We supply finished floor-care machines to a large appliance brand, which reopens the price every year. It needs a lidar robot vacuum and mop with a charging dock, for flats with hard floors, rugs and low furniture. Owners want both jobs done in one pass, up to the skirting boards, and want to empty and refill the robot without tools. It must notice furniture that it touches, including edges too low to pass under. Its top must stay glossy after years of wiping.

The brand's stocked battery pack must fit: 14.4 V, 5.1 Ah, 135 × 38 × 38 mm, 380 g, replaceable with a screwdriver. So must its adapter: 19 V, 1.2 A, with a 5.5 × 2.1 mm barrel plug. The dock stands against a wall.

A self-emptying station may follow. It will meet the robot's rear at a port 48 mm wide, from 22.4 to 44 mm above the floor, and at two contacts 102 mm apart and 61 mm up. These places must be kept for it.

Household safety rules (IEC 60335-1 and 60335-2-2) apply.

| Need | Target or limit |
|---|---|
| Yearly volume | 60,000 |
| Price ex works | €98 in the first year, then 3% less each year |
| Height, to pass under furniture | 110 mm at most |
| Rigid body, to pass between chair legs 400 mm apart | 390 mm at most, any way across |
| Mass, robot and dock, empty | 3.7 kg at most |
| Suction, sealed | 4 kPa |
| Run time in quiet mode, at a mean 17 W | 4.1 h |
| Travel speed | 0.25 m/s at least |
| Door sills crossed, square-edged | 20 mm |
| Clean water | 300 ml |
| Dust | 300 ml |

## Design

**What the floor asks of it**

I take 3.6 kg as the heaviest robot: the 3.3 kg that I aim at for robot and dock together, plus 0.3 kg of water, or 35 N. The hardest moment is a drive wheel at a 20 mm sill. With a wheel of 34 mm radius the edge lies 31 mm ahead of the axle, so half the weight needs 17.7 N × 0.031 m = 0.55 N m at each wheel. Plain driving needs far less, but at over 0.25 m/s. At full speed the robot holds ½ × 3.6 × 0.32² = 0.18 J, which the bumper must pass to the chassis.

**A round body, and what goes where**

A round body can turn on the spot beside a wall without a corner swinging out. I make it 350 mm across. At the 390 mm limit the plan area grows by 24%, and there would be 5 mm left beside each chair leg. The top is toughened glass 3 mm thick, since a gloss moulding scratches. It weighs 432 g, which is another reason to stay small.

The deck lies at 77.5 mm and only the lidar's turret rises above it, to 97 mm. The bumper can't feel an edge between those heights, so the turret itself slides back 1.2 mm onto a switch.

The drive axle runs 4 mm behind the middle and one caster carries the nose. The battery lies across the front and the tank fills the rear. The water sits about 114 mm behind the axle and takes 0.3 × 114 / 136 = 0.25 kg off the caster. The battery, 101 mm ahead of the axle, puts 0.28 kg on it.

**One tank for dust and water**

Separate containers would need two openings and two latches. A bin lifted out through the top would cut the glass. One tank that pulls out to the rear holds the dust in its middle and the water on both sides and below, with the pump in a dry room above. A latch at the back frees it, and four spring pins carry the pump's current and the rear contacts' current.

For mopping I weigh two spinning discs against a flat plate. Discs scrub better but need a motor, gears and seals of their own. The price decides for the plate. The pump feeds a rail that forks twice, so all four ways to its 0.8 mm metering holes are equally long. The cloth is 2.7 mm thick in a room of 2.3 mm, so the robot presses it on the floor.

**Wheels that follow a sill**

In front, the chassis' underside slopes up at 32° to 21 mm and the bumper ends at 22 mm, so a 20 mm sill's edge lifts the nose. At 19 mm, the rim's height elsewhere, both would butt against it.

Rigid wheels would hang in the air once the nose stands on a sill. Each wheel therefore sits on a trailing arm that drops 26 mm. A spring of 13.5 N on a 29 mm lever gives 13.5 × 29 / 55.1 = 7 N at the tyre on the floor, and about 4 N at full drop. In normal driving the arm lies on its upper stop and the hood above it carries the rest of the weight.

The motor lies on the arm's pivot, so its leads hardly move. Three spur stages of 12 to 46 teeth give 56.3 to 1, which turns 5,100 rpm into 90 rpm, or 0.32 m/s. A 4 W motor gives 7.5 mN m, or 0.42 N m at the wheel before losses, against 0.25 N m rated. The peak is 0.8 N m against the sill's 0.55. At that peak the last pinion's teeth see 43 N, about 30 MPa in acetal (43 / (0.8 × 6 × 0.3)). In the wheel drives each mesh pairs acetal with PA6. The axle runs in a 688 and a 684 ball bearing.

Brushed motors serve the price. So does one pair of tooth counts for every stage: the motor pinion and the first gear also work in the side brush, and one gearcase fits both sides.

**Getting dirt to the bin**

The roller turns at 1,350 rpm through a toothed belt of 16 to 54 teeth. A motor in line with the roller would shorten it, so the motor lies beside it. The deck that carries both floats about 5 mm at the roller and runs on skids, so it follows rugs. Its bellows to the tank has two folds for that travel. The side brush's tips pass the body's right side by 12 mm.

Air goes through the bin and its filters, over a flat duct to the fan, and out through the right-hand vents. The fan is a bought brushless unit of 40 W, rated at 4.5 kPa sealed and 32,000 rpm; its driver slows it in free air to stay within 40 W. Before the fan, the narrowest place is the duct's neck, about 42 × 7.5 mm = 315 mm². Foam gaskets, welds and the bellows' lip close the joints, since each leak costs suction.

**Bumping gently**

The bumper moves back 4 mm on four lugs in slots. Two springs of 0.8 N each return it, and two switches facing outward at 52° tell front from side. The springs take only about 0.01 J, so a fence on the chassis stops the rest before the switches bottom.

**Docking from the front**

The dock's contacts reach up to two pads under the nose. Its apron has a slot for the caster, so the robot stays level on the floor and the pads keep their height. Three infrared beams, parted by ribs, lead the robot in. The dock switches its contacts on only when it finds the robot.

**Processes for 60,000 a year**

At this volume the plastics are injection moulded. Shells, tank and dock are ABS, with the tank smoked so that the water level shows. Walls are mostly 1.8 to 2.6 mm, with 0.6° of draft and round roots on the tall ones. Infrared windows are PC. The caster's fork is PA6, and sliding clips and latch are acetal. The roller's core is sawn from an extruded profile, as its section is constant. Flat seals are die-cut, the robot's pads are stamped brass and the caster's pins are headed steel. Fan, lidar, pump, motors, battery, sensors and filters are bought.

**Wires, assembly and service**

The main board lies flat over the battery, with its sockets round the edge. Looms pass round the wheel wells, with slack at arms and deck. The brush motors have resettable fuses.

Caster, wheel arms, brush deck, side gearbox, fan, ducts and board go into the chassis from above or below. The top is built on the bench with lidar, keys and bumper. Its leads lie in loops, so they can be plugged in while it is held above, and eight screws from below close it. Battery, brush guard, side brush and glass follow.

Owners pull out the tank, unclip the mop and unhook the guard by hand. The side brush has one screw and the battery's cover four.

**Check against the brief**

The changes for water and dust aren't in the model below yet, and must be in it before release.

- Height: met, 97 mm of the 110 mm allowed, or 105 mm with the change for dust.
- Rigid body: met, 350 mm wide and 353.5 mm long over the bumper's strip.
- Mass: 3.3 kg by estimate, under the limit; to be weighed.
- Speed: met, 0.32 m/s.
- Volume: all processes suit 60,000 a year.
- Suction: to be tested. At 18,000 rpm a 52 mm impeller could hold no more than 1.2 × 49² = 2,900 Pa. At 32,000 rpm that bound is 1.2 × 87² = 9,100 Pa. Sealed, such a wheel holds about half of it, or 4.5 kPa, which leaves 0.5 kPa for what the seals leak. A fan of this rating must still be found and tested, and may be louder.
- Run time: 14.4 × 5.1 / 17 = 4.3 h on paper. The 17 W draw is to be tested; at full suction the pack lasts far less.
- Sills: to be tested. A square 20 mm edge passes 22 − 20 = 2 mm under the bumper and meets the nose's slope 1 mm below its end. That climb must be tested, and lower sills for grip.
- Water: missed, about 280 ml. The tank holds about 300 ml brimful, to be tested, but some 20 ml below the strainer stays behind. The water's ceiling must rise as well when the tank grows for the dust, by a height to be worked out round the rear contacts.
- Dust: missed, about 240 ml. The filter and its holder take the rest. The bin's lid and the robot's top must rise 8 mm, and with them the filter, its outlet and the duct's rear end, which adds 8 × 115 × 76 mm = 70 ml. That makes about 310 ml, so little over the need that it must be measured.
- Battery and adapter: met. The bay leaves 135.7 × 38.5 × 38.7 mm for the pack's 135 × 38 × 38 mm. The dock's socket is 5.5 × 2.1 mm, and the charger takes 20 W of the adapter's 19 × 1.2 = 22.8 W.
- One pass: open on rugs. The mop can't lift, so with it on the robot must keep off them, and they need a second run. Either the plate gets a lift, or the buyer must be asked whether that will do.
- Emptying by hand and low edges: provided for; cleaning is to be tested.
- Edges: to be tested. The cloth ends 29 mm inside the body's side, so along walls the controller swings the tail outward by 35°. There the cloth reaches the plate's round rim, 175 − 175 = 0 mm inside the body; one cut 9 mm smaller would leave a 9 mm strip. The turn about the axle draws the body 4 × sin 35° = 2 mm off the wall, which 4 mm of reversing makes good. The robot can't drive along the wall at that angle, so each swing wipes only one spot of the edge. The cloth's round lies almost wholly behind that spot. Repeated every 25 mm, the swings leave at most 25² / (2 × 175) = 1.8 mm between the spots.
- Gloss: to be tested. The deck is glass. The turret's inlay is polycarbonate film, which can scratch, so it is bought with a hard coat.
- Station: the port (48 mm wide, 22.4 to 44 mm up) and the contacts (102 mm apart, 60.8 mm up) are in place. The water's crossway runs behind the port, so that version needs a changed tank.
- Safety rules: to be tested.
- Price: not costed. The parts and labour must be added up against €98, and against 3% less each year. The flat mop, brushed motors, shared gears and common gearcase serve it.

Other points stay open. The arm's large pivot runs ABS on ABS, which can wear and squeak; it needs an endurance run, or an acetal bush. The side brush's first mesh is acetal on acetal; it needs the same run, or a motor pinion of its own in PA6. The cloth takes some weight off the tyres, so their grip must be tried with the mop on. The dock is light and relies on its wall.

design.py (build123d, millimetres) builds the pieces and their assembly, and ends with product, the parts list, where each made piece names the folder of its shop programs. Its other words: bodies: what moves as one, the first standing still; joins: how the copies of a body hold; joints: a tree, each at 0 in the pose drawn; stops: copies that meet at the end of a range; couples: gears, screws, belts and cables; followers: pushed along until they touch; rolls: how it runs on the floor; springs: their two ends; cables: drawn only; order: each copy with the way it comes from, and how far; show: about six seconds of the product at work; along: threaded on before the wire is fixed; bends: pressed aside as the other moves; limbs: a latch, tab or flap that bends as part of its piece; yearly: how many are made in a year; spec: the ratings, loads, sizes and flows of such a product; drives: what moves each axis; tools: tool points with their payload. Part 1 of 5:

FILE: design.py
"""Round lidar robot vacuum and mop on its charging dock. +y is forward, +x the robot's right."""

from math import acos, asin, atan2, copysign, cos, degrees, hypot, pi, radians, sin, sqrt, tan

from build123d import *


# ---- Moulding and screws
DRAFT, SHUT_OFF = 0.6, 3  # degrees: on the piece, and where a mould's halves shut on each other
WALL = 2.0
THIN = 1.8
ROOT_R, CORNER_R = WALL / 2, 1.5  # inside corners: where a wall stands on a floor, and where two walls meet
PILOT, SMALL_PILOT = 2.3, 1.75  # for ST2.9 and ST2.2 thread-forming screws
BOSS, SMALL_BOSS = 6.3, 5.0
RIDGE_W, RIDGE_H = 0.45, 0.3  # energy directors, drawn as moulded: they melt flat in the ultrasonic weld
SIDES = (1, -1)

# ---- Skin
BODY_R = 175
LEAN = 2.5
RIM_Z, EDGE_Z, TOP_Z = 19, 73.3, 77.5
BEVEL_R = 147
GLASS_R, GLASS_T = 142.5, 3  # thickness
GLASS_TAPE_R, GLASS_TAPE_W, GLASS_TAPE_T = 138, 10, 0.6  # foam tape lets the deck swell more than the glass when warm
TAPE_GROOVE = 0.5  # shallower than the tape is thick, so that the glass presses on it
DECK_Z = TOP_Z - GLASS_T
CEILING_Z = DECK_Z - WALL
BELLY_Z, NOSE_Z, BELLY_R = 9, 13, 150
RAMP_Y = (54, 66)
LIP_Y, LIP_Z = 82, 22  # ahead of this the bumper ends higher, and the chassis slopes up to it, so that a 20 mm sill lifts the nose
FLOOR_T, FLOOR_R, ROOT_SINK = WALL + 0.1, BELLY_R - 0.6, 0.03  # the chassis' floor, its flat inside, and how far the walls' round roots dip into it
SHELL_END_Y, BUMPER_GAP, GAP_SLANT, GAP_BEVEL = -18, 6.5, 12, (5, 0.8)
VENT_COUNT, VENT_TOP_Z, VENT_PITCH, VENT_H, VENT_DEPTH = 8, 62.8, 4.5, 2.2, 1.7
VENT_Y = (-119, -30)
VENT_OPEN_Y, VENT_OPEN_L, VENT_SHIFT = -109, 35, 5
RESET_AT = (-43.6, 55.3)
HATCH_W, HATCH_TOP_Z = 48.6, 71.4
KEYS_Y, KEYS_L, KEYS_W = 101, 38, 18
KEY_SPAN, KEY_BOARD_Z, KEY_SCREW_SPAN = 21, 66.6, 49
TOWERS = [(s * x, y) for s in SIDES for x, y in ((132, -88), (146.5, -48.5), (132, 80), (78, 68))]
TOWER_Z = 58

# ---- Bumper
BUMP = 4
LEDGE_Z = 68
LUGS = [(157 * sin(radians(a)), 157 * cos(radians(a))) for a in (-64, -32, 32, 64)]
STRIP_Z, STRIP_END_Y, STRIP_OUT = (23.5, 30.5), 52, 3.5
EYE_Y, EYE_Z, EYE_W, EYE_H = 31, 47.2, 20, 36
FRONT_WINDOW = (42, 14, 57)  # width, height, middle
RECEIVER, RECEIVER_X, RECEIVER_Y = (6, 5, 4), 4, 158  # a pair of eyes, each in a tunnel of its own
PUSH_Z, SPRING_X, SWITCH_BEARING = 36, 30, 52  # the switches face outward, so that they report knocks from the front and the side
SPRING_Y, SPRING_PAD_W = (142, 160), 13
SWITCH_W, SWITCH_H, SWITCH_HOLES, SWITCH_SPARE = 12.8, 4.6, 4.2, 0.6  # spare stroke, so that no switch is a stop
SWITCH_L, SWITCH_STROKE, LIFT_L, LIFT_STROKE = 10, BUMP + SWITCH_SPARE, 15, 9
SWAY, FENCE_Z = 3, 26  # the bumper's travel to each side, and the top of the chassis' fence, on which it lands
FLANGE_IN, KEEPER_D, KEEPER_T = WALL + SWAY + 0.3, 16, 1.5
KEEPER_Z = LEDGE_Z - 0.3 - KEEPER_T

# ---- Turret and lidar
TURRET_Y = 16
CAP_W, CAP_CORNER, CAP_Z, HEIGHT = 76, 26, 93.5, 97
INLAY_W, INLAY_T = 63, 0.5
CAGE_R, CAGE_WINDOW_Z, POST_W, POST_T = 36.3, 89, 3.6, 2.6
LIDAR_Z, LIDAR_HEAD_R = 65, 31.3
LIDAR_LUGS = [(42 * cos(radians(a)), TURRET_Y + 42 * sin(radians(a))) for a in range(0, 360, 90)]
LIDAR_SEAT_Z = LIDAR_Z - 0.8  # the shell's bosses enter recesses in the lugs, which locate the lidar
LIDAR_MOTOR = (-34, -18)
NOD, FOOT_D, FOOT_Z = 1.2, 9, (LIDAR_Z + 0.05, LIDAR_Z + 1.9)  # low furniture pushes the turret back onto its switch
NOD_L, NOD_STROKE, NOD_SWITCH_Z = 7, NOD + SWITCH_SPARE, 68.8
NOD_SWITCH_Y = LIDAR_LUGS[3][1] - FOOT_D / 2 - NOD_STROKE - 0.5
NOD_SCREWS = [(s * SWITCH_HOLES, NOD_SWITCH_Y - NOD_L / 2) for s in SIDES]

# ---- Gears: every stage is 12 to 46 teeth
PINION_TEETH, WHEEL_TEETH, SHIFT, BACKLASH = 12, 46, 0.3, 0.12
STAGE = WHEEL_TEETH / PINION_TEETH
FINE, MEDIUM, COARSE = 0.5, 0.6, 0.8
CENTRES = (PINION_TEETH + WHEEL_TEETH) / 2
PIN_D, PIN_SEAT, PIN_FLOOR = 2, 1.97, 1
PIN_SLOT = 0.5  # free length of the second pin's slot in the gear cover

# ---- Wheel modules. An arm's own x runs back from its pivot, its z outward.
WHEEL_R, WHEEL_W, HUB_R, TREADS, TREAD_DEPTH = 34, 18, 27, 20, 2.5
PIVOT_Y, ARM_X, DROP = 51, 125, 28  # the wheel drops 26
FIRST_X = CENTRES * FINE
SECOND_X = FIRST_X + CENTRES * MEDIUM
AXLE_X = SECOND_X + CENTRES * COARSE
AXLE_Y = PIVOT_Y - AXLE_X
CASE_R, CASE_H = (15, 22), 17
CASE_SCREWS = [(-9.5, 0), (39, 16.4), (39, -16.4)]
LAYERS = (2.7, 6.2, 10.7)
JOURNAL_D, TRUNNION_D = 28.4, 6
LEVER_R, LEVER_W, LEVER_T = 29, 8, 3.5
LEVER_X = ARM_X + CASE_H + LEVER_T / 2
WELL_X, WELL_Y = (102, 149), (-42.5, 69)
HOOD_Z = 52.5
HOOD_LUGS = [(125, -46.5), (118, 73), (153, 10)]
ANCHOR_Y, ANCHOR_Z, ANCHOR_D, NECK_D = -35, 65.2, 7.1, 4.2
LIFT_SWITCH = (142.4, PIVOT_Y + LEVER_W / 2 + 0.5 + SWITCH_SPARE)
LIFT_SCREWS = [(LIFT_SWITCH[0] + s * SWITCH_HOLES, LIFT_SWITCH[1] + LIFT_L / 2) for s in SIDES]
MOTOR_D, MOTOR_L, MOTOR_HOLES = 24.4, 30.8, 8.5  # 370 size
BEARING, SMALL_BEARING = (8, 16, 5), (4, 9, 4)  # 688 and 684
SMALL_BEARING_Z = CASE_H - 0.5 - SMALL_BEARING[2]
TIGHT, LAND = 0.08, 2.8  # interference of a press fit, and the length of a moulded one
SHAFT_FLAT, SHAFT_TIGHT, TYRE_STRETCH = 0.5, 0.04, 0.4  # a pinion is driven by the flat, and its case keeps it on

# ---- Caster
CASTER_Y, CASTER_R, CASTER_W, TRAIL = 141, 12, 16, 9
DOME_R, DOME_Z, FORK_Z, STEM_TOP_Z, STEM_D, CASTER_PIN_D = 22, 31, 26, 55, 5, 3
THRUST_WASHER = (10, 5.3, 1)
SKID_Y, SKID_Z, SKID_SLOPE = 14.5, (3.5, NOSE_Z + 1), 35  # the fork's cheeks are skids: they take a sill's edge from the nose and lead it under the wheel

# ---- Brush deck
ROLLER_Y, ROLLER_R, ROLLER_HALF = -42, 19, 82
CORE_R, CORE_HALF, CORE_BORE, SLEEVE_R, SLEEVE_STRETCH = 8.5, 77, 12, 10.5, 0.15
BLADE_T, TWIST, GROOVE_R = 1.5, 60, 12.5  # each row is a V whose ends lead, so that it carries dirt to the middle
BRISTLE_ROWS = (0, 120, 240)
CROSS_D, CROSS_T, CROSS_SLOT = 7.8, 1.8, 2.7  # the drive's four straight vanes, with room to tilt the roller out
TUNNEL_R, GUARD_Z, THROAT = 20.6, 7, 16.6
BRISTLE_R, BLADE_R = 19.8, 19.2  # longer than the axis is high, so that both bend on the floor
FLOAT_Y, FLOAT, SAG = 10, 3.5, 2  # degrees up and down from where its skids lie on the floor
DECK_ARMS = ((-36, -1), (90.5, 1))  # x of each arm, and the way its pin points
SADDLE_OUT, SADDLE_SCREWS = 5.2, 5.5
MOUTH_Y, MOUTH_Z, MOUTH_W, MOUTH_H = -62.6, 36, 52, 12
MOUTH_T, SLEEVE_SEAT_Y, SLEEVE_NECK = 1.4, (-74.5, -73.3), 1  # the walls into which the bellows is buttoned
CHIMNEY_Z = 46.5
HOOK_X, HOOK_W, HOOK_REACH = 55, 8.6, TUNNEL_R + THIN + 1.6
HOOKS = [Pos(x, ROLLER_Y) * Rot(0, 0, turn) for x in (-HOOK_X, HOOK_X) for turn in (0, 180)]
CASE_X = -ROLLER_HALF - WALL
BELT_MOTOR = (0.6, 30)
BELT_PITCH, BELT_TEETH, BELT_X = 1.5, (16, 54), (-95, -89)  # 1.5GT, 95 teeth, 6 wide, on fixed centres
BELT_RIM_X = -96.6
BELT_CASE_SCREWS = [(-67, ROLLER_R), (-17, ROLLER_R)]
BELT_COVER_SCREWS = [(-56.5, 29.5), (-18, 38.3), (10, 30)]
HEX_AF = 6.5

# ---- Side brush
BRUSH_AT, BRUSH_R, BRUSH_ANGLE = (104, 98), 83, 30
SIDE_WAYS = (205, 90, 95)  # from each shaft to the next, going back from the brush to the motor
SIDE_Z, SIDE_LID_Z = 17, 31.5
SIDE_EARS = [(104, 76), (112, 120)]

# ---- Fan and duct
FAN_AT, FAN_R, FAN_Z = (50, 30), 31, (28, 46)
FAN_RING_T, FAN_RING_GAP = 2, 1.75  # rubber rings above and below each lug, free and squeezed; the screws clamp on their posts
FAN_SEAT_Z, FAN_CLAMP_Z = FAN_Z[0] - FAN_RING_GAP, FAN_Z[0] + WALL + FAN_RING_GAP
FAN_LUGS = [(FAN_AT[0] + 37 * cos(radians(a)), FAN_AT[1] + 37 * sin(radians(a))) for a in (0, 120, 240)]
SPOUT_X, SPOUT_Y = FAN_AT[0] + 30, (FAN_AT[1] - FAN_R + 0.5, FAN_AT[1] - 9)
DUCT_Y, DUCT_LOW_Z, DUCT_HIGH_Z, DUCT_H, DUCT_T = -74, 48.5, 55.3, 9.2, 1.7
DUCT_SLOPE_Y = (-52, -34)
DUCT_LUGS = [(14, -3), (81, 50)]
OUTLET_W, OUTLET_Z, OUTLET_BARS = 80, (57.5, 63.3), (-20, 0, 20)
FOAM_T, FOAM_GAP = 3.1, 2.3  # the bin's seals, free and squeezed
EXHAUST_X, EXHAUST_END_Y, EXHAUST_Z = (SPOUT_X + 2.5, 101), (-71, -47.5), (FAN_Z[0], 46.5, 67.8)  # floor at the fan and over the brush deck, and rim
EXHAUST_LUG, EAR_W, EXHAUST_SLOPE_Y, MUFFLER_T = (70, -6.5), 7.4, (-30, -6), 4
PARTITION_X, PARTITION_Y, PARTITION_Z = 103, -54, 71.2  # shuts off the room behind the right vents

# ---- Battery, boards and sensors
BATTERY, BATTERY_Y = (135, 38, 38), 97
BAY_X, BAY_HALF, BAY_Z = (-76, 68.6), 19.7, 53.5
COVER_EARS = [(s * x, BATTERY_Y + y) for s in SIDES for x, y in ((30, -24.5), (58, 24.5))]
BOARD_X, BOARD_Y, BOARD_Z, BOARD_T = 70, (66, 132), 59.2, 1.6
BOARD_SCREWS = [(x, BATTERY_Y + y) for x in (-52, 0, 52) for y in (-15, 15)]
SOCKETS = {  # on the main board's edges
    **{name: (x, BOARD_Y[0]) for name, x in (("mop", -64), ("roller", -54), ("speaker", -42), ("carpet", -32), ("lidar", -20), ("turret", -6), ("keys", 16), ("fan", 34), ("reset", 46.5), ("tank", 57))},
    **{name: (x, BOARD_Y[1]) for name, x in (("left front cliff", -59), ("left bumper", -48), ("pads", 20), ("receiver", 8), ("wall", 33), ("right bumper", 48), ("right front cliff", 59))},
    **{name: (-BOARD_X, y) for name, y in (("left wheel", 80.5), ("left lift", 91.8), ("battery", 102), ("left cliff", 119.5))},
    **{name: (BOARD_X, y) for name, y in (("right wheel", 83), ("right lift", 94.5), ("side brush", 106.5), ("right cliff", 119.5))},
}
KEY_SOCKET_Y, DOCK_SOCKETS, XH_PITCH = 84, [(-8, 218), (2, 218)], 2.5  # in the dock, the jack's plug is a JST PH and the contacts' an XH
CLIFFS = [(s * x, y) for s in SIDES for x, y in ((48, 155), (156, 48))]
CLIFF = (16, 7, 11)
CLIFF_Z = 16
CLIFF_RECESS, CLIFF_RECESS_AT = (29, 11, 0.8), (154, 55)  # the oval round each side sensor's window
PAD_X, PAD_Y, PAD_W, PAD_L, PAD_T, PAD_TAB, PAD_TAB_H = 40, 132, 14, 16, 0.4, 4, 5
SPEAKER_AT, SONAR_AT, RESET_Y = (-22, 34), (-62, 38), RESET_AT[0]
MAGNET_AT, MAGNET, MAGNET_Z = (-124, -103), (6, 3), 15.3  # in the mop plate, under its sensor

# ---- Tank and mop
TANK_HALF, TANK_FRONT_Y, TANK_TOP_Z, TANK_LEAN, TANK_CORNER = 114.3, -76.3, 68, 0.8, 5
TANK_FLOOR_Z, WATER_Z, SEAM_Z = 21, 53.5, 60.8
DRY_Z = WATER_Z + 1.7  # the deck over the water
TONGUE_HALF, TONGUE_Z = 30.6, 13.7
BIN_HALF, BIN_Y, BIN_Z, BIN_LEDGE_Z = 57.5, (-155, -78.7), 24.2, TANK_TOP_Z - THIN
BAY_WALL_Y = (TANK_FRONT_Y + 1, -72.5)  # the tank goes 1 past its latch
GUIDE_X, GUIDE_END_Y, GUIDE_T, GUIDE_Z = 65, -151, 1.5, 66  # ribs of the top shell that run in grooves of the tank
CROSSWAY_HALF, CROSSWAY_Y = 32, (-154.4, -151.4)  # lets water and air pass from side to side behind the bin
PORT_HALF, PORT_Z = 24, (22.4, 44)
LATCH_HALF, LATCH_Z, LATCH_TRAVEL, LATCH_SPRING_Y, CATCH_Y = 13.7, 50.8, 2.6, -161.3, -169
LATCH_FRONT_Y, LATCH_WING, LATCH_PLAY = -163.6, 1.8, 0.1  # the wings run in grooves from top to bottom
CONTACT_X, BEZEL, CONTACT = 51, (29, 10.2), (20.5, 4.4, 1.5)
WIRE_Y = -157.8
FILTER_HALF, FILTER_L, FILTER_Z, HOLDER_T = 45, 42, (48, 57), 1.6
FILTER_Y = BIN_Y[1] - 2 * FOAM_GAP - HOLDER_T - FILTER_L / 2
FILLER_AT, FILLER_D, FILLER_Z, TETHER_L = (-88, -106), 16, 64.5, 19
FILLER_RECESS, PULL_TAB_Z = (54, 28, (FILLER_AT[0], FILLER_AT[1] - 3)), (66, TANK_TOP_Z - 0.4)  # room for a finger under the plug's tab
PUMP_X, PUMP_PORTS_Y, PLUG_X = 85, (-88, -106), 72
SOCKET_FACE, PLUG_FACE = 74.6, 76.9  # how far the halves of the tank's connector lie behind the robot's middle
PLUG_EAR_HALF, PLUG_EAR_T = 8.5, 0.7  # their ears lie in rebates of the walls, which take the pins' push
NOZZLE_PITCH, DRIP_PITCH, DRIP_T = 52, 3.5, 3
NOZZLE_Z = BELLY_Z + 1  # the belly keeps sills off the nozzles while the mop is off
NOZZLES = [(k * NOZZLE_PITCH, PUMP_PORTS_Y[0] - 2 * DRIP_PITCH) for k in (-1.5, -0.5, 0.5, 1.5)]
DRIP_PEGS = [(-70, PUMP_PORTS_Y[0] - 1), (70, PUMP_PORTS_Y[0] - DRIP_PITCH)]
BARB_L, HOSE_L, STANDPIPE_D, STRAINER_Z = 7, 5, 8, TANK_FLOOR_Z + 0.1  # the hose is drawn as cut: it lengthens as it is squeezed
MOP_Z, MOP_TOP_Z, MOP_HALF, MOP_WALL_X = 2.3, 18.5, 146, 138
MOP_FLOOR_Z = MOP_Z + WALL
MOP_PEGS = [(s * 70, -102) for s in SIDES]
RECESS_X, CLIP_X, CLIP_TRAVEL = (38.5, 70.5), (46, 55.5), 2  # the recesses' slanted edges stand upright
CLIP_Y, CLIP_SPRING_X, CLIP_SPRING_Z, CLIP_BOSS_Z = -145, (22.5, 41.5), MOP_FLOOR_Z + 2.05, 8.7  # screws, spring and hook lie in one line
CLIP_SCREWS = [(x, CLIP_Y) for x in (12, 48.5)]
CLOTH_T, TAPE_T = 2.7, 0.2  # the cloth is thicker than the room under the plate, so that the robot presses it on the floor; the tape's hooks lie in its pile
RAIL_X, RAIL_Y, RAIL_Z = 59.6, (-149, -140), 15.1

# ---- Dock
DOCK_HALF, DOCK_Y, DOCK_CORNER, DOCK_H = 67.5, (178.7, 229.5), 18, 96.5
APRON_Y, DOCK_FOOT = 78, 1
DOCK_SEAM_Z, DOCK_WINDOW_Z, DOCK_WINDOW_Y = 94.5, 13, 203
DOCK_WALL, DOCK_WINDOW_T = 2.6, 1.4
DOCK_SHELF_Z, DOCK_BOARD_Z = 28, 38
JACK_Y, JACK_Z, JACK_OVAL = 210, 15.5, (19, 10)
JACK_FLANGE_X, JACK_FLANGE, JACK_BACK_X = (62.2, 64.1), (12, 21), 53.5
BEAM_X, BAFFLE_Z, DOCK_WIRES_AT = 8, 54, (45, 213)
LAMP_AT = (13, 209)
SOLE_Z = DOCK_FOOT + THIN
SOLE_SCREWS = [(s * 36, 216) for s in SIDES]
LEAF_PEG_Y, LEAF_T, LEAF_W = 166, 0.3, 8
DOCK_BOARD_SCREWS = [(s * 30, 208) for s in SIDES]
DOCK_LID_SCREWS, DOCK_TOWER_Z = [(s * 48, 196) for s in SIDES], 86
DOCK_FEET = [(s * x, y) for s in SIDES for x, y in ((52, 92), (45, 148), (52, 214))]

ALONG_X, ALONG_Y = Plane.YZ, Plane.XZ  # sketches in (y, z) pushed to +x, and in (x, z) pushed to -y
CUT, KEEP = Mode.SUBTRACT, Mode.INTERSECT


# ---- Sketches
def box(x0, x1, y0, y1, r=0):
    with BuildSketch() as s, Locations(((x0 + x1) / 2, (y0 + y1) / 2)):
        RectangleRounded(abs(x1 - x0), abs(y1 - y0), r) if r else Rectangle(abs(x1 - x0), abs(y1 - y0))
    return s.sketch


def disc(d, *places):
    with BuildSketch() as s, Locations(*(places or [(0, 0)])):
        Circle(d / 2)
    return s.sketch


def oval(length, width, at=(0, 0), angle=0):
    with BuildSketch() as s, Locations(at):
        SlotOverall(length, width, rotation=angle)
    return s.sketch


def square(width, corner, at=(0, 0)):
    return box(at[0] - width / 2, at[0] + width / 2, at[1] - width / 2, at[1] + width / 2, corner)


def polygon(*points):
    area = sum(a[0] * b[1] - a[1] * b[0] for a, b in zip(points, points[1:] + points[:1]))
    with BuildSketch() as s:
        Polygon(*(points if area > 0 else points[::-1]), align=None)
    return s.sketch


def flatted(d):
    """A motor's shaft with its flat toward +x."""
    return disc(d) & box(-d, d / 2 - SHAFT_FLAT, -d, d)


def hexagon(across_flats, at=(0, 0)):
    with BuildSketch() as s, Locations(at):
        RegularPolygon(across_flats / 2, 6, major_radius=False)
    return s.sketch


def cross(d, thickness):
    return disc(d) & (box(-d, d, -thickness / 2, thickness / 2) + box(-thickness / 2, thickness / 2, -d, d))


def polar(r, angle, at=(0, 0)):
    return (at[0] + r * cos(radians(angle)), at[1] + r * sin(radians(angle)))


def hull(*circles):
    """The outline of a band round circles (x, y, r), given anticlockwise."""
    pairs = list(zip(circles, circles[1:] + circles[:1]))
    ways = [degrees(atan2(b[1] - a[1], b[0] - a[0]) - acos((a[2] - b[2]) / hypot(b[0] - a[0], b[1] - a[1]))) for a, b in pairs]
    with BuildSketch() as s:
        with BuildLine():
            for k, (a, b) in enumerate(pairs):
                CenterArc(a[:2], a[2], ways[k - 1], (ways[k] - ways[k - 1]) % 360)
                Line(polar(a[2], ways[k], a), polar(b[2], ways[k], b))
        make_face()
    return s.sketch


def teeth(module, count):
    """Involute teeth of 20 degrees. A pinion has a tooth on +x, a wheel a gap."""
    shift = SHIFT if count == PINION_TEETH else -SHIFT
    pitch, angle = module * count / 2, radians(20)
    base, tip, root = pitch * cos(angle), pitch + module * (1 + shift), pitch - module * (1.25 - shift)
    half = (module * (pi / 2 + 2 * shift * tan(angle)) - BACKLASH / 2) / 2 / pitch + tan(angle) - angle
    low = base if base - root > 0.2 else root
    flank = [(r, degrees(half - tan(a := acos(min(base / r, 1))) + a)) for r in (low, (low + tip) / 2, tip)]
    step, edges = 360 / count, []
    for k in range(count):
        mid = step * (k + 0.5 * (count != PINION_TEETH))
        up, down = [polar(r, mid - a) for r, a in flank], [polar(r, mid + a) for r, a in flank[::-1]]
        feet = [polar(root, mid + a) for a in (-flank[0][1], flank[0][1], step - flank[0][1])]
        edges += [Edge.make_three_point_arc(*up), Edge.make_line(up[2], down[0]), Edge.make_three_point_arc(*down), Edge.make_line(*feet[1:])]
        if low > root:
            edges += [Edge.make_line(feet[0], up[0]), Edge.make_line(down[2], feet[1])]
    return Face(Wire(edges))


def bent(legs, bends, radius, thickness):
    """The side of a strip that starts along +x on y = 0: straight legs, with bends (degrees, up is +) between them."""
    at, way, faces = Vector(0, 0), 0, []
    for leg, bend in zip(legs, (*bends, 0)):
        ahead, up = Vector(polar(1, way)), Vector(polar(1, way + 90))
        faces.append(polygon(*[(p.X, p.Y) for p in (at, at + ahead * leg, at + ahead * leg + up * thickness, at + up * thickness)]))
        at += ahead * leg
        if bend:
            centre = Axis(at + up * (radius + thickness if bend > 0 else -radius), (0, 0, 1 if bend > 0 else -1))
            faces.append(Face.revolve(Edge.make_line(at, at + up * thickness), abs(bend), centre))
            at, way = centre.position + (at - centre.position).rotate(Axis.Z, bend), way + bend
    return faces


# ---- Features
def prism(outline, start, end, draft=DRAFT, on=Plane.XY):
    """An outline drawn from start to end, narrowing by the draft on its way."""
    solids = []
    for face in outline.faces():
        solid = Solid.extrude(face.moved(Pos(0, 0, start)), (0, 0, end - start))
        if draft:
            walls = [f for f in solid.faces() if abs(f.normal_at().Z) < 0.5]
            solid = solid.draft(walls, Plane((0, 0, start), z_dir=(0, 0, end - start)), draft)
        solids.append(solid.moved(on.location))
    return Part(solids)


def pad(outline, start, end, draft=DRAFT, on=Plane.XY, mode=Mode.ADD):
    add(prism(outline, start, end, draft, on), mode=mode)


def pocket(outline, mouth, floor, draft=DRAFT, on=Plane.XY):
    pad(outline, mouth, floor, draft, on, CUT)


def rounded(room, mouth):
    """A pocket's room with its corners rounded: first those that run up to its mouth, which lies at this height, then those of its floor."""
    def ends_in_mouth(edge):
        return sum(abs((edge @ t).Z - mouth) < 0.01 for t in (0, 1))

    solids = []
    for solid in room.solids():
        corners = [e for e in solid.edges() if ends_in_mouth(e) == 1 and kinked(solid, e)]
        solid = solid.fillet(CORNER_R, corners) if corners else solid
        solids.append(solid.fillet(ROOT_R, [e for e in solid.edges() if not ends_in_mouth(e) and kinked(solid, e)]))
    return Part(solids)


def kinked(solid, edge):
    """Whether two faces meet steeply at an edge."""
    normals = [face.normal_at(edge @ 0.5) for face in solid.faces() if edge in face.edges()]
    return normals[0].get_angle(normals[-1]) > 10


def roots(part, z, region):
    """A part's edges that lie at a height, within a region of the plan."""
    level = [e for e in part.edges() if all(abs((e @ t).Z - z) < 0.01 for t in (0, 0.5, 1))]
    return [e for e in level if all(any(face.is_inside(((e @ t).X, (e @ t).Y, 0)) for face in region.faces()) for t in (0, 0.5, 1))]


def basin(outline, mouth, floor, draft=DRAFT):
    """A pocket with rounded corners."""
    add(rounded(prism(outline, mouth, floor, draft), mouth), mode=CUT)


def ridge(outline, middle, start, way=1, on=Plane.XY):
    """An energy director along the line that an outline has at this inset."""
    return prism(outline(middle - RIDGE_W / 2) - outline(middle + RIDGE_W / 2), start, start + way * RIDGE_H, 30, on)


def round_about(*places):
    """An outline whose inset of -r is a circle of that radius."""
    return lambda inset: disc(-2 * inset, *places)


def turned(*profile, at=(0, 0), on=Plane.XY):
    """A profile of (radius, height) revolved about an upright through at."""
    solid = Solid.revolve(polygon(*profile).face().moved(Plane.XZ.location), 360, Axis.Z)
    return solid.moved(on.location * Pos(*at))


def pilots(d, places, mouth, floor, on=Plane.XY, draft=DRAFT):
    """Cored holes for screws, with a lead-in; d holds halfway down."""
    way, taper = 1 if floor > mouth else -1, (abs(floor - mouth) - 0.4) / 2 * tan(radians(draft))
    add([turned((0, mouth), (d / 2 + taper + 0.25, mouth), (d / 2 + taper, mouth + way * 0.4), (d / 2 - taper, floor), (0, floor), at=p, on=on) for p in places], mode=CUT)


def bores(d, places, mouth, floor):
    """Straight holes for pins and shafts, with a lead-in."""
    pilots(d, places, mouth, floor, draft=0)


def bearing_seat(at, mouth, floor, on=Plane.XY, size=BEARING):
    """Only the land that grips has no draft."""
    way, r = 1 if floor > mouth else -1, (size[1] - TIGHT) / 2
    add(turned((0, mouth), (r + 0.35, mouth), (r + 0.05, mouth + way * 0.4), (r, floor - way * LAND), (r, floor), (0, floor), at=at, on=on), mode=CUT)


def holes(d, places, start, end, on=Plane.XY):
    pocket(disc(d, *places), start, end, 0, on)


def between(z0, z1):
    return prism(square(600, 0), z0, z1, 0)


def both(shape):
    return [shape, shape.mirror(Plane.YZ)]


def mirrored(shape):
    with BuildPart() as p:
        add(shape)
        mirror(about=Plane.YZ, mode=Mode.REPLACE)
    return p.part


def skin_r(z):
    return BODY_R - (z - RIM_Z) * tan(radians(LEAN))


def skin(inset=0, z0=0, z1=TOP_Z):
    """The leaning side of the body, or what lies inset from it."""
    return turned((0, z0), (skin_r(z0) - inset, z0), (skin_r(z1) - inset, z1), (0, z1))


def on_skin(bearing, z, lean=LEAN):
    """A plane that touches the side at a bearing from +x: its x runs round the body, its z outward."""
    return Plane((*polar(skin_r(z), bearing), z), x_dir=polar(1, bearing + 90), z_dir=(*polar(1, bearing), tan(radians(lean))))


EYE = on_skin(degrees(asin(EYE_Y / skin_r(EYE_Z))), EYE_Z)
CONTACTS = [on_skin(-90 + s * degrees(asin(CONTACT_X / skin_r(SEAM_Z))), SEAM_Z, 0) for s in SIDES]


# ---- Shell, bumper and turret
def ring_profile(inner_r):
    """The side wall with its bevel, in to a radius."""
    bevel = [(skin_r(EDGE_Z), EDGE_Z - 0.3), (skin_r(EDGE_Z) - 0.4, EDGE_Z + 0.1), (BEVEL_R, TOP_Z)]
    return [(BODY_R - WALL, RIM_Z), (BODY_R, RIM_Z), *bevel, *inner_r, (skin_r(71.6) - WALL, 71.6)]


def gap_side(shift, ahead):
    """All that lies behind (or ahead of) the line of the bumper's gap, moved forward by shift."""
    line = [(200, SHELL_END_Y + shift), (171, SHELL_END_Y + shift), (145, SHELL_END_Y + shift + GAP_SLANT)]
    far = 200 if ahead else -200
    return prism(polygon(*line, *[(-x, y) for x, y in line[::-1]], (-200, far), (200, far)), RIM_Z - 1, TOP_Z + 1)


def tank_opening(play):
    """The tank's outline from behind, with its round top corners."""
    top = TANK_HALF + play - (TANK_TOP_Z - RIM_Z) * tan(radians(TANK_LEAN))
    foot = TANK_HALF + play + 10 * tan(radians(TANK_LEAN))
    with BuildSketch() as s:
        Polygon((-foot, RIM_Z - 10), (foot, RIM_Z - 10), (top, TANK_TOP_Z + play), (-top, TANK_TOP_Z + play), align=None)
        fillet(s.vertices().group_by(Axis.Y)[-1], TANK_CORNER + play)
    return s.sketch


def vent_cuts():
    """Eight grooves on the right side, each open over a length that moves forward from row to row."""
    cuts, outside = [], skin(-1) - skin(VENT_DEPTH)
    for row in range(VENT_COUNT):
        top = VENT_TOP_Z - row * VENT_PITCH + VENT_H / 2
        start, low = VENT_OPEN_Y + row * VENT_SHIFT, top - VENT_H
        cuts.append(prism(box(*VENT_Y, low, top), 110, 180, 0, ALONG_X) & outside)
        end = start + VENT_OPEN_L + row * 0.3
        cuts.append(prism(polygon((start, top), (end, top), (end + 2, low), (start + 2, low)), 110, 180, 0, ALONG_X))
    return cuts


def travel_room(z, spare=0):
    """What the bumper's skirt leaves free at a height, wherever it is pushed."""
    return disc(2 * (skin_r(z) - WALL - SWAY - spare), (0, SWAY - BUMP))


def hatch_form():
    return prism(box(-HATCH_W / 2, HATCH_W / 2, TANK_TOP_Z - 5, HATCH_TOP_Z, 1.2), 160, 180, 0, ALONG_Y) - turned((0, 60), (171.4, 60), (171.6, 75), (0, 75))


def glass_tape_outline(grow=0):
    return disc(2 * (GLASS_TAPE_R + grow)) - disc(2 * (GLASS_TAPE_R - GLASS_TAPE_W - grow))


def make_top_shell():
    step = GLASS_R + 2
    with BuildPart() as p:
        add(turned(*ring_profile([(step + 0.1, TOP_Z), (step, DECK_Z), (0, DECK_Z), (0, CEILING_Z), (BEVEL_R - 0.6, CEILING_Z), (BEVEL_R - 0.4, DECK_Z)])))
        add(gap_side(0, False), mode=KEEP)
        add(both((skin(1, 27, 72.4) - skin(WALL + 0.7)) & prism(box(100, 200, VENT_Y[0] - 2, VENT_Y[1] + 2), 73, 20)))  # the wall is thicker behind the grooves
        add([c for cut in vent_cuts() for c in both(cut)], mode=CUT)
        holes(2.2, [RESET_AT], 150, 180, ALONG_X)
        # Front of the deck, and the ledge on which the bumper rides
        front = turned((0, DECK_Z), (GLASS_R - 0.1, DECK_Z), (GLASS_R, LEDGE_Z + WALL), (170.4, LEDGE_Z + WALL), (170.5, LEDGE_Z), (GLASS_R - WALL, LEDGE_Z), (GLASS_R - WALL - 0.1, CEILING_Z), (0, CEILING_Z))
        front = front.fillet(ROOT_R, [e for z in (LEDGE_Z + WALL, CEILING_Z) for e in roots(front, z, disc(2 * step))])
        add((front & prism(travel_room(LEDGE_Z + WALL, 0.3), 60, 80)) - gap_side(-WALL, False))
        closing = (gap_side(0, False) - gap_side(-WALL, False)) & turned((GLASS_R - 1, LEDGE_Z), (skin_r(LEDGE_Z) - 1, LEDGE_Z), (171.7, 72.4), (BEVEL_R, TOP_Z - 1), (BEVEL_R - 1, DECK_Z - 1), (GLASS_R - 1, DECK_Z - 1))
        add(closing)
        # Flanges that show in the bumper's gap
        flange = (skin(FLANGE_IN, FENCE_Z + 0.5, LEDGE_Z + 1) - skin(FLANGE_IN + THIN)) & prism(box(-200, 200, SHELL_END_Y - 5, -7), LEDGE_Z + 1, 20)
        root = (skin(1, FENCE_Z + 0.5, LEDGE_Z + 1) - skin(FLANGE_IN + THIN)) & gap_side(0, False)
        add([flange - gap_side(-WALL, False), root - gap_side(-WALL, False)])
        bevel = prism(polygon((-GAP_BEVEL[0], 0), (0.5, -GAP_BEVEL[1]), (0.5, 1), (-GAP_BEVEL[0], 1)), -32, 32, 0, ALONG_Y)  # the shell's ends turn in toward the gap
        add(both(bevel.moved(on_skin(degrees(asin(SHELL_END_Y / skin_r(EYE_Z))), EYE_Z).location)), mode=CUT)
        # Tank opening, with the catch for its latch and the seat of the service cover
        pocket(tank_opening(0.4), 100, 180, 0, ALONG_Y)
        catch = turned((-CATCH_Y + 0.2, TANK_TOP_Z + 0.4), (172, TANK_TOP_Z + 0.4), (172, 72.4), (-CATCH_Y + 0.12, 72.4))
        add(catch & prism(box(-28, 28, -180, -160), 75, 60))
        add(hatch_form(), mode=CUT)
        # Plinth of the turret and surround of the keys
        pad(square(CAP_W + 1, CAP_CORNER + 0.5, (0, TURRET_Y)), DECK_Z, TOP_Z)
        pad(oval(KEYS_L, KEYS_W, (0, KEYS_Y), 90), DECK_Z, TOP_Z)
        pocket(square(CAP_W - 1.6, CAP_CORNER - 0.8, (0, TURRET_Y)), CEILING_Z, TOP_Z - WALL)
        pocket(oval(2 * CAGE_R + 0.4 + NOD, 2 * CAGE_R + 0.4, (0, TURRET_Y - NOD / 2), 90), TOP_Z, CEILING_Z)
        pocket(oval(KEYS_L - 2.6, KEYS_W - 2.6, (0, KEYS_Y), 90), TOP_Z, CEILING_Z)
        # Groove for the glass' tape
        pocket(glass_tape_outline(0.5), DECK_Z, DECK_Z - TAPE_GROOVE)
        # Ribs that stiffen the deck and keep the tank down
        for x in (-100, -40, 40, 100):
            pad(box(x - 0.65, x + 0.65, -sqrt(138**2 - x**2), -80), CEILING_Z + 0.1, TANK_TOP_Z + 0.4)
        for x, y in ((112, -70), (96, -36), (112, 58)):
            pad(box(-x, x, y - 0.6, y + 0.6), CEILING_Z + 0.1, CEILING_Z - 2.8)
        # Guides of the tank, and fingers that keep the bumper's springs in their troughs
        half, under_skin = GUIDE_T / 2 + 0.08, turned((0, 60), (171, 60), (171, 72.4), (BEVEL_R, TOP_Z - 1), (BEVEL_R - 1, DECK_Z - 1), (0, DECK_Z - 1))
        guide = polygon((GUIDE_X - half, -80), (GUIDE_X - half, GUIDE_END_Y + 4), (GUIDE_X - 0.5, GUIDE_END_Y), (GUIDE_X + 0.5, GUIDE_END_Y), (GUIDE_X + half, GUIDE_END_Y + 4), (GUIDE_X + half, -80))
        add(both(prism(guide, TOP_Z - 1, GUIDE_Z + 0.4) & under_skin))
        add(both(prism(box(SPRING_X - 1, SPRING_X + 1, SPRING_Y[0] + 1, SPRING_Y[0] + 10), LEDGE_Z + 0.5, PUSH_Z + 3.9)))
        # Bosses
        for x, y in TOWERS:
            top = CEILING_Z + 0.5 if hypot(x, y) < GLASS_R else LEDGE_Z + 0.5 if y > 0 else 74.6
            pad(disc(BOSS + 0.3, (x, y)), top, TOWER_Z)
        pilots(PILOT, TOWERS, TOWER_Z, LEDGE_Z + 0.4)
        pad(disc(SMALL_BOSS, *LIDAR_LUGS), CEILING_Z + 0.1, LIDAR_SEAT_Z)
        for x, y in LIDAR_LUGS:  # shoulders that keep the turret's feet down
            add(prism(Pos(x, y) * Rot(0, 0, degrees(atan2(y - TURRET_Y, x))) * box(-0.7, 0.7, -FOOT_D / 2, FOOT_D / 2), CEILING_Z + 0.1, FOOT_Z[1] + 0.15))
        pilots(SMALL_PILOT, LIDAR_LUGS, LIDAR_SEAT_Z, CEILING_Z + 0.8)
        pad(disc(SMALL_BOSS, *NOD_SCREWS), CEILING_Z + 0.1, NOD_SWITCH_Z)
        pilots(SMALL_PILOT, NOD_SCREWS, NOD_SWITCH_Z, DECK_Z)
        pad(disc(SMALL_BOSS, *KEY_SCREWS), CEILING_Z + 0.1, KEY_BOARD_Z + BOARD_T)
        pilots(SMALL_PILOT, KEY_SCREWS, KEY_BOARD_Z + BOARD_T, CEILING_Z + 1.1)
        # Slots for the bumper's lugs, whose V-shaped fronts centre it, and notches for its springs' pads
        corners = ((0, 0), (-SWAY, -SWAY), (-SWAY, -BUMP), (SWAY, -BUMP), (SWAY, -SWAY))
        for x, y in LUGS:
            pocket(hull(*[(x + dx, y + dy, SMALL_BOSS / 2 + (0.2 if dx else 0.05)) for dx, dy in corners]), LEDGE_Z + WALL, LEDGE_Z, 0)
        half = SPRING_PAD_W / 2 + SWAY + 1
        add(both(prism(box(SPRING_X - half, SPRING_X + half, SPRING_Y[1] - BUMP - 1.2, 180), LEDGE_Z + WALL, LEDGE_Z)), mode=CUT)
    return p.part


KEY_SCREWS = [(0, KEYS_Y + s * KEY_SCREW_SPAN / 2) for s in SIDES]


def make_service_cover():
    with BuildPart() as p:
        add(hatch_form() & skin(0.15, TANK_TOP_Z + 0.4))
    return p.part


def make_glass_panel():
    with BuildPart() as p:
        pad(disc(2 * GLASS_R), DECK_Z, TOP_Z, 0)
        chamfer(p.edges().filter_by(GeomType.CIRCLE).sort_by(Axis.Z)[-1], 0.5)
        pocket(square(CAP_W + 3, CAP_CORNER + 1.5, (0, TURRET_Y)) + oval(KEYS_L + 2, KEYS_W + 2, (0, KEYS_Y), 90), DECK_Z, TOP_Z, 0)
    return p.part


def front_window_outline(grow=0):
    width, height, z = FRONT_WINDOW
    return oval(width + 2 * grow, height + 2 * grow, (0, z))


def eye_opening():
    return oval(EYE_H + 0.3, EYE_W + 0.2, (EYE_Y - 0.25, EYE_Z), 90)


def make_bumper():
    with BuildPart() as p:
        add(turned(*ring_profile([(BEVEL_R - 0.1, DECK_Z)])))
        add(gap_side(BUMPER_GAP, True), mode=KEEP)
        pocket(box(-200, 200, LIP_Y - 1, 200), RIM_Z - 1, LIP_Z, 0)  # lets a sill's edge pass under
        pocket(eye_opening(), 180, 160, 0, ALONG_X)
        pocket(front_window_outline(), -160, -180, 0, ALONG_Y)
        # Lugs with their sliding shoes, and the pads on which the springs bear
        inside = turned((0, 20), (BODY_R - 1, 20), (171.7, 72.4), (BEVEL_R, TOP_Z - 1), (0, TOP_Z - 1))
        ribs = [prism(disc(SMALL_BOSS + 0.1, *LUGS), TOP_Z, KEEPER_Z + KEEPER_T)]
        ribs += [prism(box(x - 9, x + 9, y - 0.65, y + 0.65), TOP_Z, LEDGE_Z + WALL + 0.1) for x, y in LUGS]
        face, foot = SPRING_Y[1] - (TOP_Z - PUSH_Z) * tan(radians(DRAFT)), PUSH_Z - 3.5
        ribs += both(prism(box(SPRING_X - SPRING_PAD_W / 2, SPRING_X + SPRING_PAD_W / 2, face, face + 2.2), TOP_Z, foot))
        ramp = polygon((face + 1, TOP_Z), (face + 1, foot), (SPRING_Y[1] + 0.04, foot), (SPRING_Y[1] + 5, FENCE_Z + 0.5), (180, FENCE_Z + 0.5), (180, TOP_Z))  # presses the spring in as the top goes on
        ribs += both(prism(ramp, 0, 60, 0, ALONG_X) & prism(box(SPRING_X - 1.1, SPRING_X + 1.1, 100, 190), TOP_Z, 20))
        add([rib & inside for rib in ribs])
        pilots(SMALL_PILOT, LUGS, KEEPER_Z + KEEPER_T, LEDGE_Z + 6.3)
    return p.part


def make_lug_keeper():
    return flat(disc(KEEPER_D) - disc(2.4), KEEPER_T)

def make_receiver_hood():
    (width, height, depth), z = RECEIVER, FRONT_WINDOW[2]
    with BuildPart() as p:
        pad(box(-9.5, 9.5, z - 4.6, z + 4.6, 1), -RECEIVER_Y, -172, on=ALONG_Y)
        add(skin(WALL + 1.2), mode=KEEP)
        for x in (-RECEIVER_X, RECEIVER_X):
            pocket(box(x - width / 2 - 0.1, x + width / 2 + 0.1, z - height / 2 - 0.1, z + height / 2 + 0.1), -RECEIVER_Y, -RECEIVER_Y - depth, on=ALONG_Y)
            pocket(box(x - width / 2 + 0.2, x + width / 2 - 0.2, z - height / 2 + 0.5, z + height / 2 - 0.5), -RECEIVER_Y - depth, -172, on=ALONG_Y)
    return p.part


def make_bumper_strip():
    with BuildPart() as p:
        add(turned((0, STRIP_Z[0]), (BODY_R - 1.8, STRIP_Z[0]), (BODY_R - 1.2, STRIP_Z[0] + 0.7), (BODY_R - 1.4, STRIP_Z[1] - 0.7), (BODY_R - 2, STRIP_Z[1]), (0, STRIP_Z[1]), at=(0, STRIP_OUT + 1.2)))
        pad(disc(2 * BODY_R + 1.8), *STRIP_Z, LEAN)
        add(skin(), mode=CUT)
        pad(box(-200, 200, STRIP_END_Y, 200), 0, 50, 0, mode=KEEP)
    return p.part


def make_wall_window():
    with BuildPart() as p:
        pad(oval(EYE_H, EYE_W, angle=90), -WALL - 0.45, -0.3)
        pad(oval(EYE_H + 2.4, EYE_W + 2.4, angle=90), -WALL - 0.45, -4.4)
        pocket(oval(EYE_H - 2, EYE_W - 2, angle=90), -0.3, -2.6, 30)
        pocket(oval(EYE_H - 7, EYE_W - 7, angle=90), -2.5, -3, 10)
    return p.part


def make_front_window():
    with BuildPart() as p:
        add(prism(front_window_outline(), -160, -180, 0, ALONG_Y) & (skin() - skin(WALL)))
        add(prism(front_window_outline(2), -160, -180, 0, ALONG_Y) & (skin(WALL) - skin(WALL + 1.2)))
    return p.part


def cage_windows():
    """Between the four posts."""
    half, cutters = 45 - degrees(POST_W / 2 / CAGE_R), []
    for a in range(45, 360, 90):
        window = polygon(polar(20, a - half + 2), polar(60, a - half - 1), polar(60, a + half + 1), polar(20, a + half - 2))
        cutter = prism(window, LIDAR_Z, CAGE_WINDOW_Z).solid()
        cutters.append(cutter.fillet(1.5, cutter.edges().group_by(Axis.Z)[-1].sort_by(SortBy.LENGTH)[1:3]))
    return cutters


def make_turret_cage():
    inner = CAGE_R - 0.3 - POST_T
    with BuildPart() as p:
        add(turned((0, CAP_Z), (CAGE_R - 0.3, CAP_Z), (CAGE_R, FOOT_Z[0]), (inner + 0.3, FOOT_Z[0]), (inner, CAP_Z - THIN), (0, CAP_Z - THIN)))
        add(cage_windows(), mode=CUT)
        lugs = [(x, y - TURRET_Y) for x, y in LIDAR_LUGS]
        with PolarLocations(0, 4):  # feet that slide round the shell's bosses
            pad(box(inner + 0.6, 41, -POST_W / 2, POST_W / 2), *FOOT_Z, 0)
        pad(Sketch() + [oval(FOOT_D + NOD, FOOT_D, (x, y + NOD / 2), 90) for x, y in lugs], *FOOT_Z, 0)
        pocket(Sketch() + [oval(SMALL_BOSS + NOD, SMALL_BOSS + 0.3, (x, y + NOD / 2), 90) for x, y in lugs], *FOOT_Z, 0)
        pad(disc(40) - disc(37), CAP_Z, CAP_Z + 1.2, 0)  # welded into the cap over an anvil, before the lidar goes in
        add(ridge(round_about((0, 0)), -19.25, CAP_Z + 1.2))
    return p.part


def make_turret_cap():
    with BuildPart() as p:
        pad(square(CAP_W, CAP_CORNER), CAP_Z, HEIGHT, 8)
        fillet(p.edges().group_by(Axis.Z)[-1], 2)
        pocket(square(INLAY_W + 0.6, CAP_CORNER - 6.2), HEIGHT, HEIGHT - INLAY_T, 0)
        pocket(disc(40.2), CAP_Z, CAP_Z + 1.2, 0)
    return p.part


def make_cap_inlay():
    with BuildPart() as p:
        pad(square(INLAY_W, CAP_CORNER - 6.5), 0, INLAY_T, 0)
    return p.part


def make_keypad():
    def frame(grow):
        return box(-KEYS_W / 2 - grow, KEYS_W / 2 + grow, KEYS_Y - KEYS_L / 2 - grow, KEYS_Y + KEYS_L / 2 + grow, 1 + grow)

    board = KEY_BOARD_Z + BOARD_T
    with BuildPart() as p:
        pad(frame(1.8), CEILING_Z, board, 0)
        pocket(frame(0.3), board, CEILING_Z - 0.8, 0)
        keys = oval(KEYS_L - 3.2, KEYS_W - 3.2, (0, KEYS_Y), 90)
        pocket(frame(-0.3) - keys - box(-20, 20, KEYS_Y - 1, KEYS_Y + 1), CEILING_Z, board, 0)  # each key bends on the bar between them
        pad(keys - box(-20, 20, KEYS_Y - 0.6, KEYS_Y + 0.6), CEILING_Z, TOP_Z - 0.4, 1)
        pad(disc(3.5, *[(0, KEYS_Y + s * KEY_SPAN / 2) for s in SIDES]), CEILING_Z - 0.8, board + 1.7, 1)
    return p.part


# ---- Chassis
def dish(inset, top=TOP_Z, flat_r=BELLY_R):
    z, slant = BELLY_Z + inset, inset * 0.2
    return turned((0, z), (flat_r - slant, z), (BODY_R - 1 - slant, z + 9), (BODY_R - 1 - slant, top), (0, top))


def belly(inset=0, top=TOP_Z, flat_r=BELLY_R):
    """All that lies above the underside: flat, with a ramp up to the nose and a cone out to the rim."""
    z, slant = BELLY_Z + inset, inset * 0.2
    nose = polygon((RAMP_Y[0] - slant, z), (RAMP_Y[0] - slant, 0), (200, 0), (200, NOSE_Z + inset), (RAMP_Y[1] - slant, NOSE_Z + inset))
    return dish(inset, top, flat_r) - prism(nose, -200, 200, 0, ALONG_X)


def grounds():
    """The two faces of the floor on which walls stand, each run on under the other: the dish, and the nose with its ramp."""
    inset = FLOOR_T - ROOT_SINK
    (back, front), top, rise_of_ramp = [y - inset * 0.2 for y in RAMP_Y], NOSE_Z + inset, NOSE_Z - BELLY_Z
    side = polygon((-100, 0), (200, 0), (200, top), (front, top), (2 * back - front, top - 2 * rise_of_ramp), (-100, top - 2 * rise_of_ramp))
    side = side.face().fillet_2d(2 * ROOT_R, side.vertices().filter_by(lambda v: 0 < v.X < 100))
    return between(0, CHASSIS_RIM_Z - ROOT_SINK) - dish(inset, flat_r=FLOOR_R), prism(side, -200, 200, 0, ALONG_X)


def footed(walls, ground):
    """Walls on a face of the floor, with their roots rounded as far as they lie inside the fence."""
    joined, inside = (ground + walls).solid(), (travel_room(FENCE_Z, THIN / 2) & box(-200, 200, BAY_WALL_Y[1], 200)).face()
    edges = [e for e in new_edges(ground, *walls, combined=joined) if inside.is_inside(((e @ 0.5).X, (e @ 0.5).Y, 0))]
    on_ground = [e for e in edges if max((e @ t).Z for t in (0, 0.5, 1)) < RIM_Z]
    return joined.fillet(ROOT_R, on_ground)


def sill_slope():
    """The steeper underside of the nose's rim: the wall that it needs, and the room below it."""
    r, top = BODY_R - 1.1, LIP_Z - 0.2
    wall = turned((162.5, 13.5), (r, 17), (r, top), (168.1, top), (167.6, 20.3), (162.5, 15.5))
    room = turned((161, 5), (187, 5), (187, NOSE_Z + 16), (161, NOSE_Z))
    ahead = prism(box(-200, 200, LIP_Y, 200), 0, 40, 0)
    return wall & ahead, room & ahead


def cliff_place(x, y):
    return Pos(x, y) * Rot(0, 0, degrees(atan2(y, x)) - 90)


def battery_bay(grow=0):
    return box(BAY_X[0] - grow, BAY_X[1] + grow, BATTERY_Y - BAY_HALF - grow, BATTERY_Y + BAY_HALF + grow, CORNER_R + grow)


def battery_socket(grow=0):
    return box(BAY_X[0] + 1.2 - grow, BAY_X[0] + 7.2 + grow, BATTERY_Y - 7 - grow, BATTERY_Y + 7 + grow, 0.6 + grow)


def wheel_well(inset=0):
    return box(WELL_X[0] + inset, WELL_X[1] - inset, WELL_Y[0] + inset, WELL_Y[1] - inset, 4 - inset)


def hood_webs(width):
    """From the wall of a wheel's well to each of its hood's screws."""
    (ax, ay), (bx, by), (cx, cy), half = *HOOD_LUGS, width / 2
    return [box(ax - half, ax + half, ay + 1, WELL_Y[0] + 0.5), box(bx - half, bx + half, WELL_Y[1] - 0.5, by - 1), box(WELL_X[1] - 0.5, cx - 1, cy - half, cy + half)]


def saddles():
    """The half bearings of a wheel arm's two journals, cut from chassis and hood alike."""
    axis = (PIVOT_Y, WHEEL_R)
    return [prism(disc(JOURNAL_D + 0.4, axis), WELL_X[0] - 1, WELL_X[0] + 4, 0, ALONG_X), prism(disc(TRUNNION_D + 0.3, axis), WELL_X[1] - 4, WELL_X[1] + 1, 0, ALONG_X)]


def rise(outline, top):
    """A wall or post that has this outline at its top, and thickens toward the floor."""
    return prism(outline, top, 1, -DRAFT)


SADDLE_X = [x + way * SADDLE_OUT for x, way in DECK_ARMS]
CAP_SCREWS = [(x, FLOAT_Y + s * SADDLE_SCREWS) for x in SADDLE_X for s in SIDES]
FREE_POSTS = [(DUCT_LUGS, DUCT_LOW_Z), ([EXHAUST_LUG], EXHAUST_Z[0])]
POSTS = [([(s * x, y) for s in SIDES for x, y in HOOD_LUGS], WHEEL_R), (SIDE_EARS, SIDE_LID_Z), *FREE_POSTS]
SWITCH_Z, SWITCH_R = PUSH_Z - SWITCH_H / 2, skin_r(PUSH_Z + 1.4) - WALL - SWITCH_STROKE - 0.5
BUMP_SWITCHES = [Rot(0, 0, -s * SWITCH_BEARING) * Pos(0, SWITCH_R, SWITCH_Z) for s in SIDES]
BUMP_SCREWS = [tuple((place * Pos(s * SWITCH_HOLES, -SWITCH_L / 2)).position)[:2] for place in BUMP_SWITCHES for s in SIDES]
RESET_SWITCH_X = 163
CHASSIS_RIM_Z = RIM_Z - 0.2


def chassis_hollows():
    """What is formed from below: battery bay, caster's dome, screw towers, the seats of the battery cover and the cliff sensors' recesses."""
    hollows = [rounded(prism(outline, NOSE_Z, top), NOSE_Z) for outline, top in ((battery_bay(), BAY_Z), (disc(2 * DOME_R, (0, CASTER_Y)), DOME_Z))]
    hollows += [prism(disc(7, *TOWERS), TOWER_Z - WALL, 0, -DRAFT)]
    hollows += [prism(disc(8.4, *COVER_EARS), NOSE_Z, 17.4), prism(Sketch() + [box(x - 2.8, x + 2.8, y, BATTERY_Y) for x, y in COVER_EARS], NOSE_Z, NOSE_Z + WALL)]
    hollows += [prism(disc(SMALL_PILOT + 0.06, *COVER_EARS), 17.4, 23.5)]
    hollows += both(prism(cliff_place(*CLIFF_RECESS_AT) * oval(*CLIFF_RECESS[:2]), BELLY_Z, CHASSIS_RIM_Z) - belly(CLIFF_RECESS[2]))
    return hollows + [prism(disc(3.4, *places), top - 11, 0, -DRAFT) for places, top in POSTS]
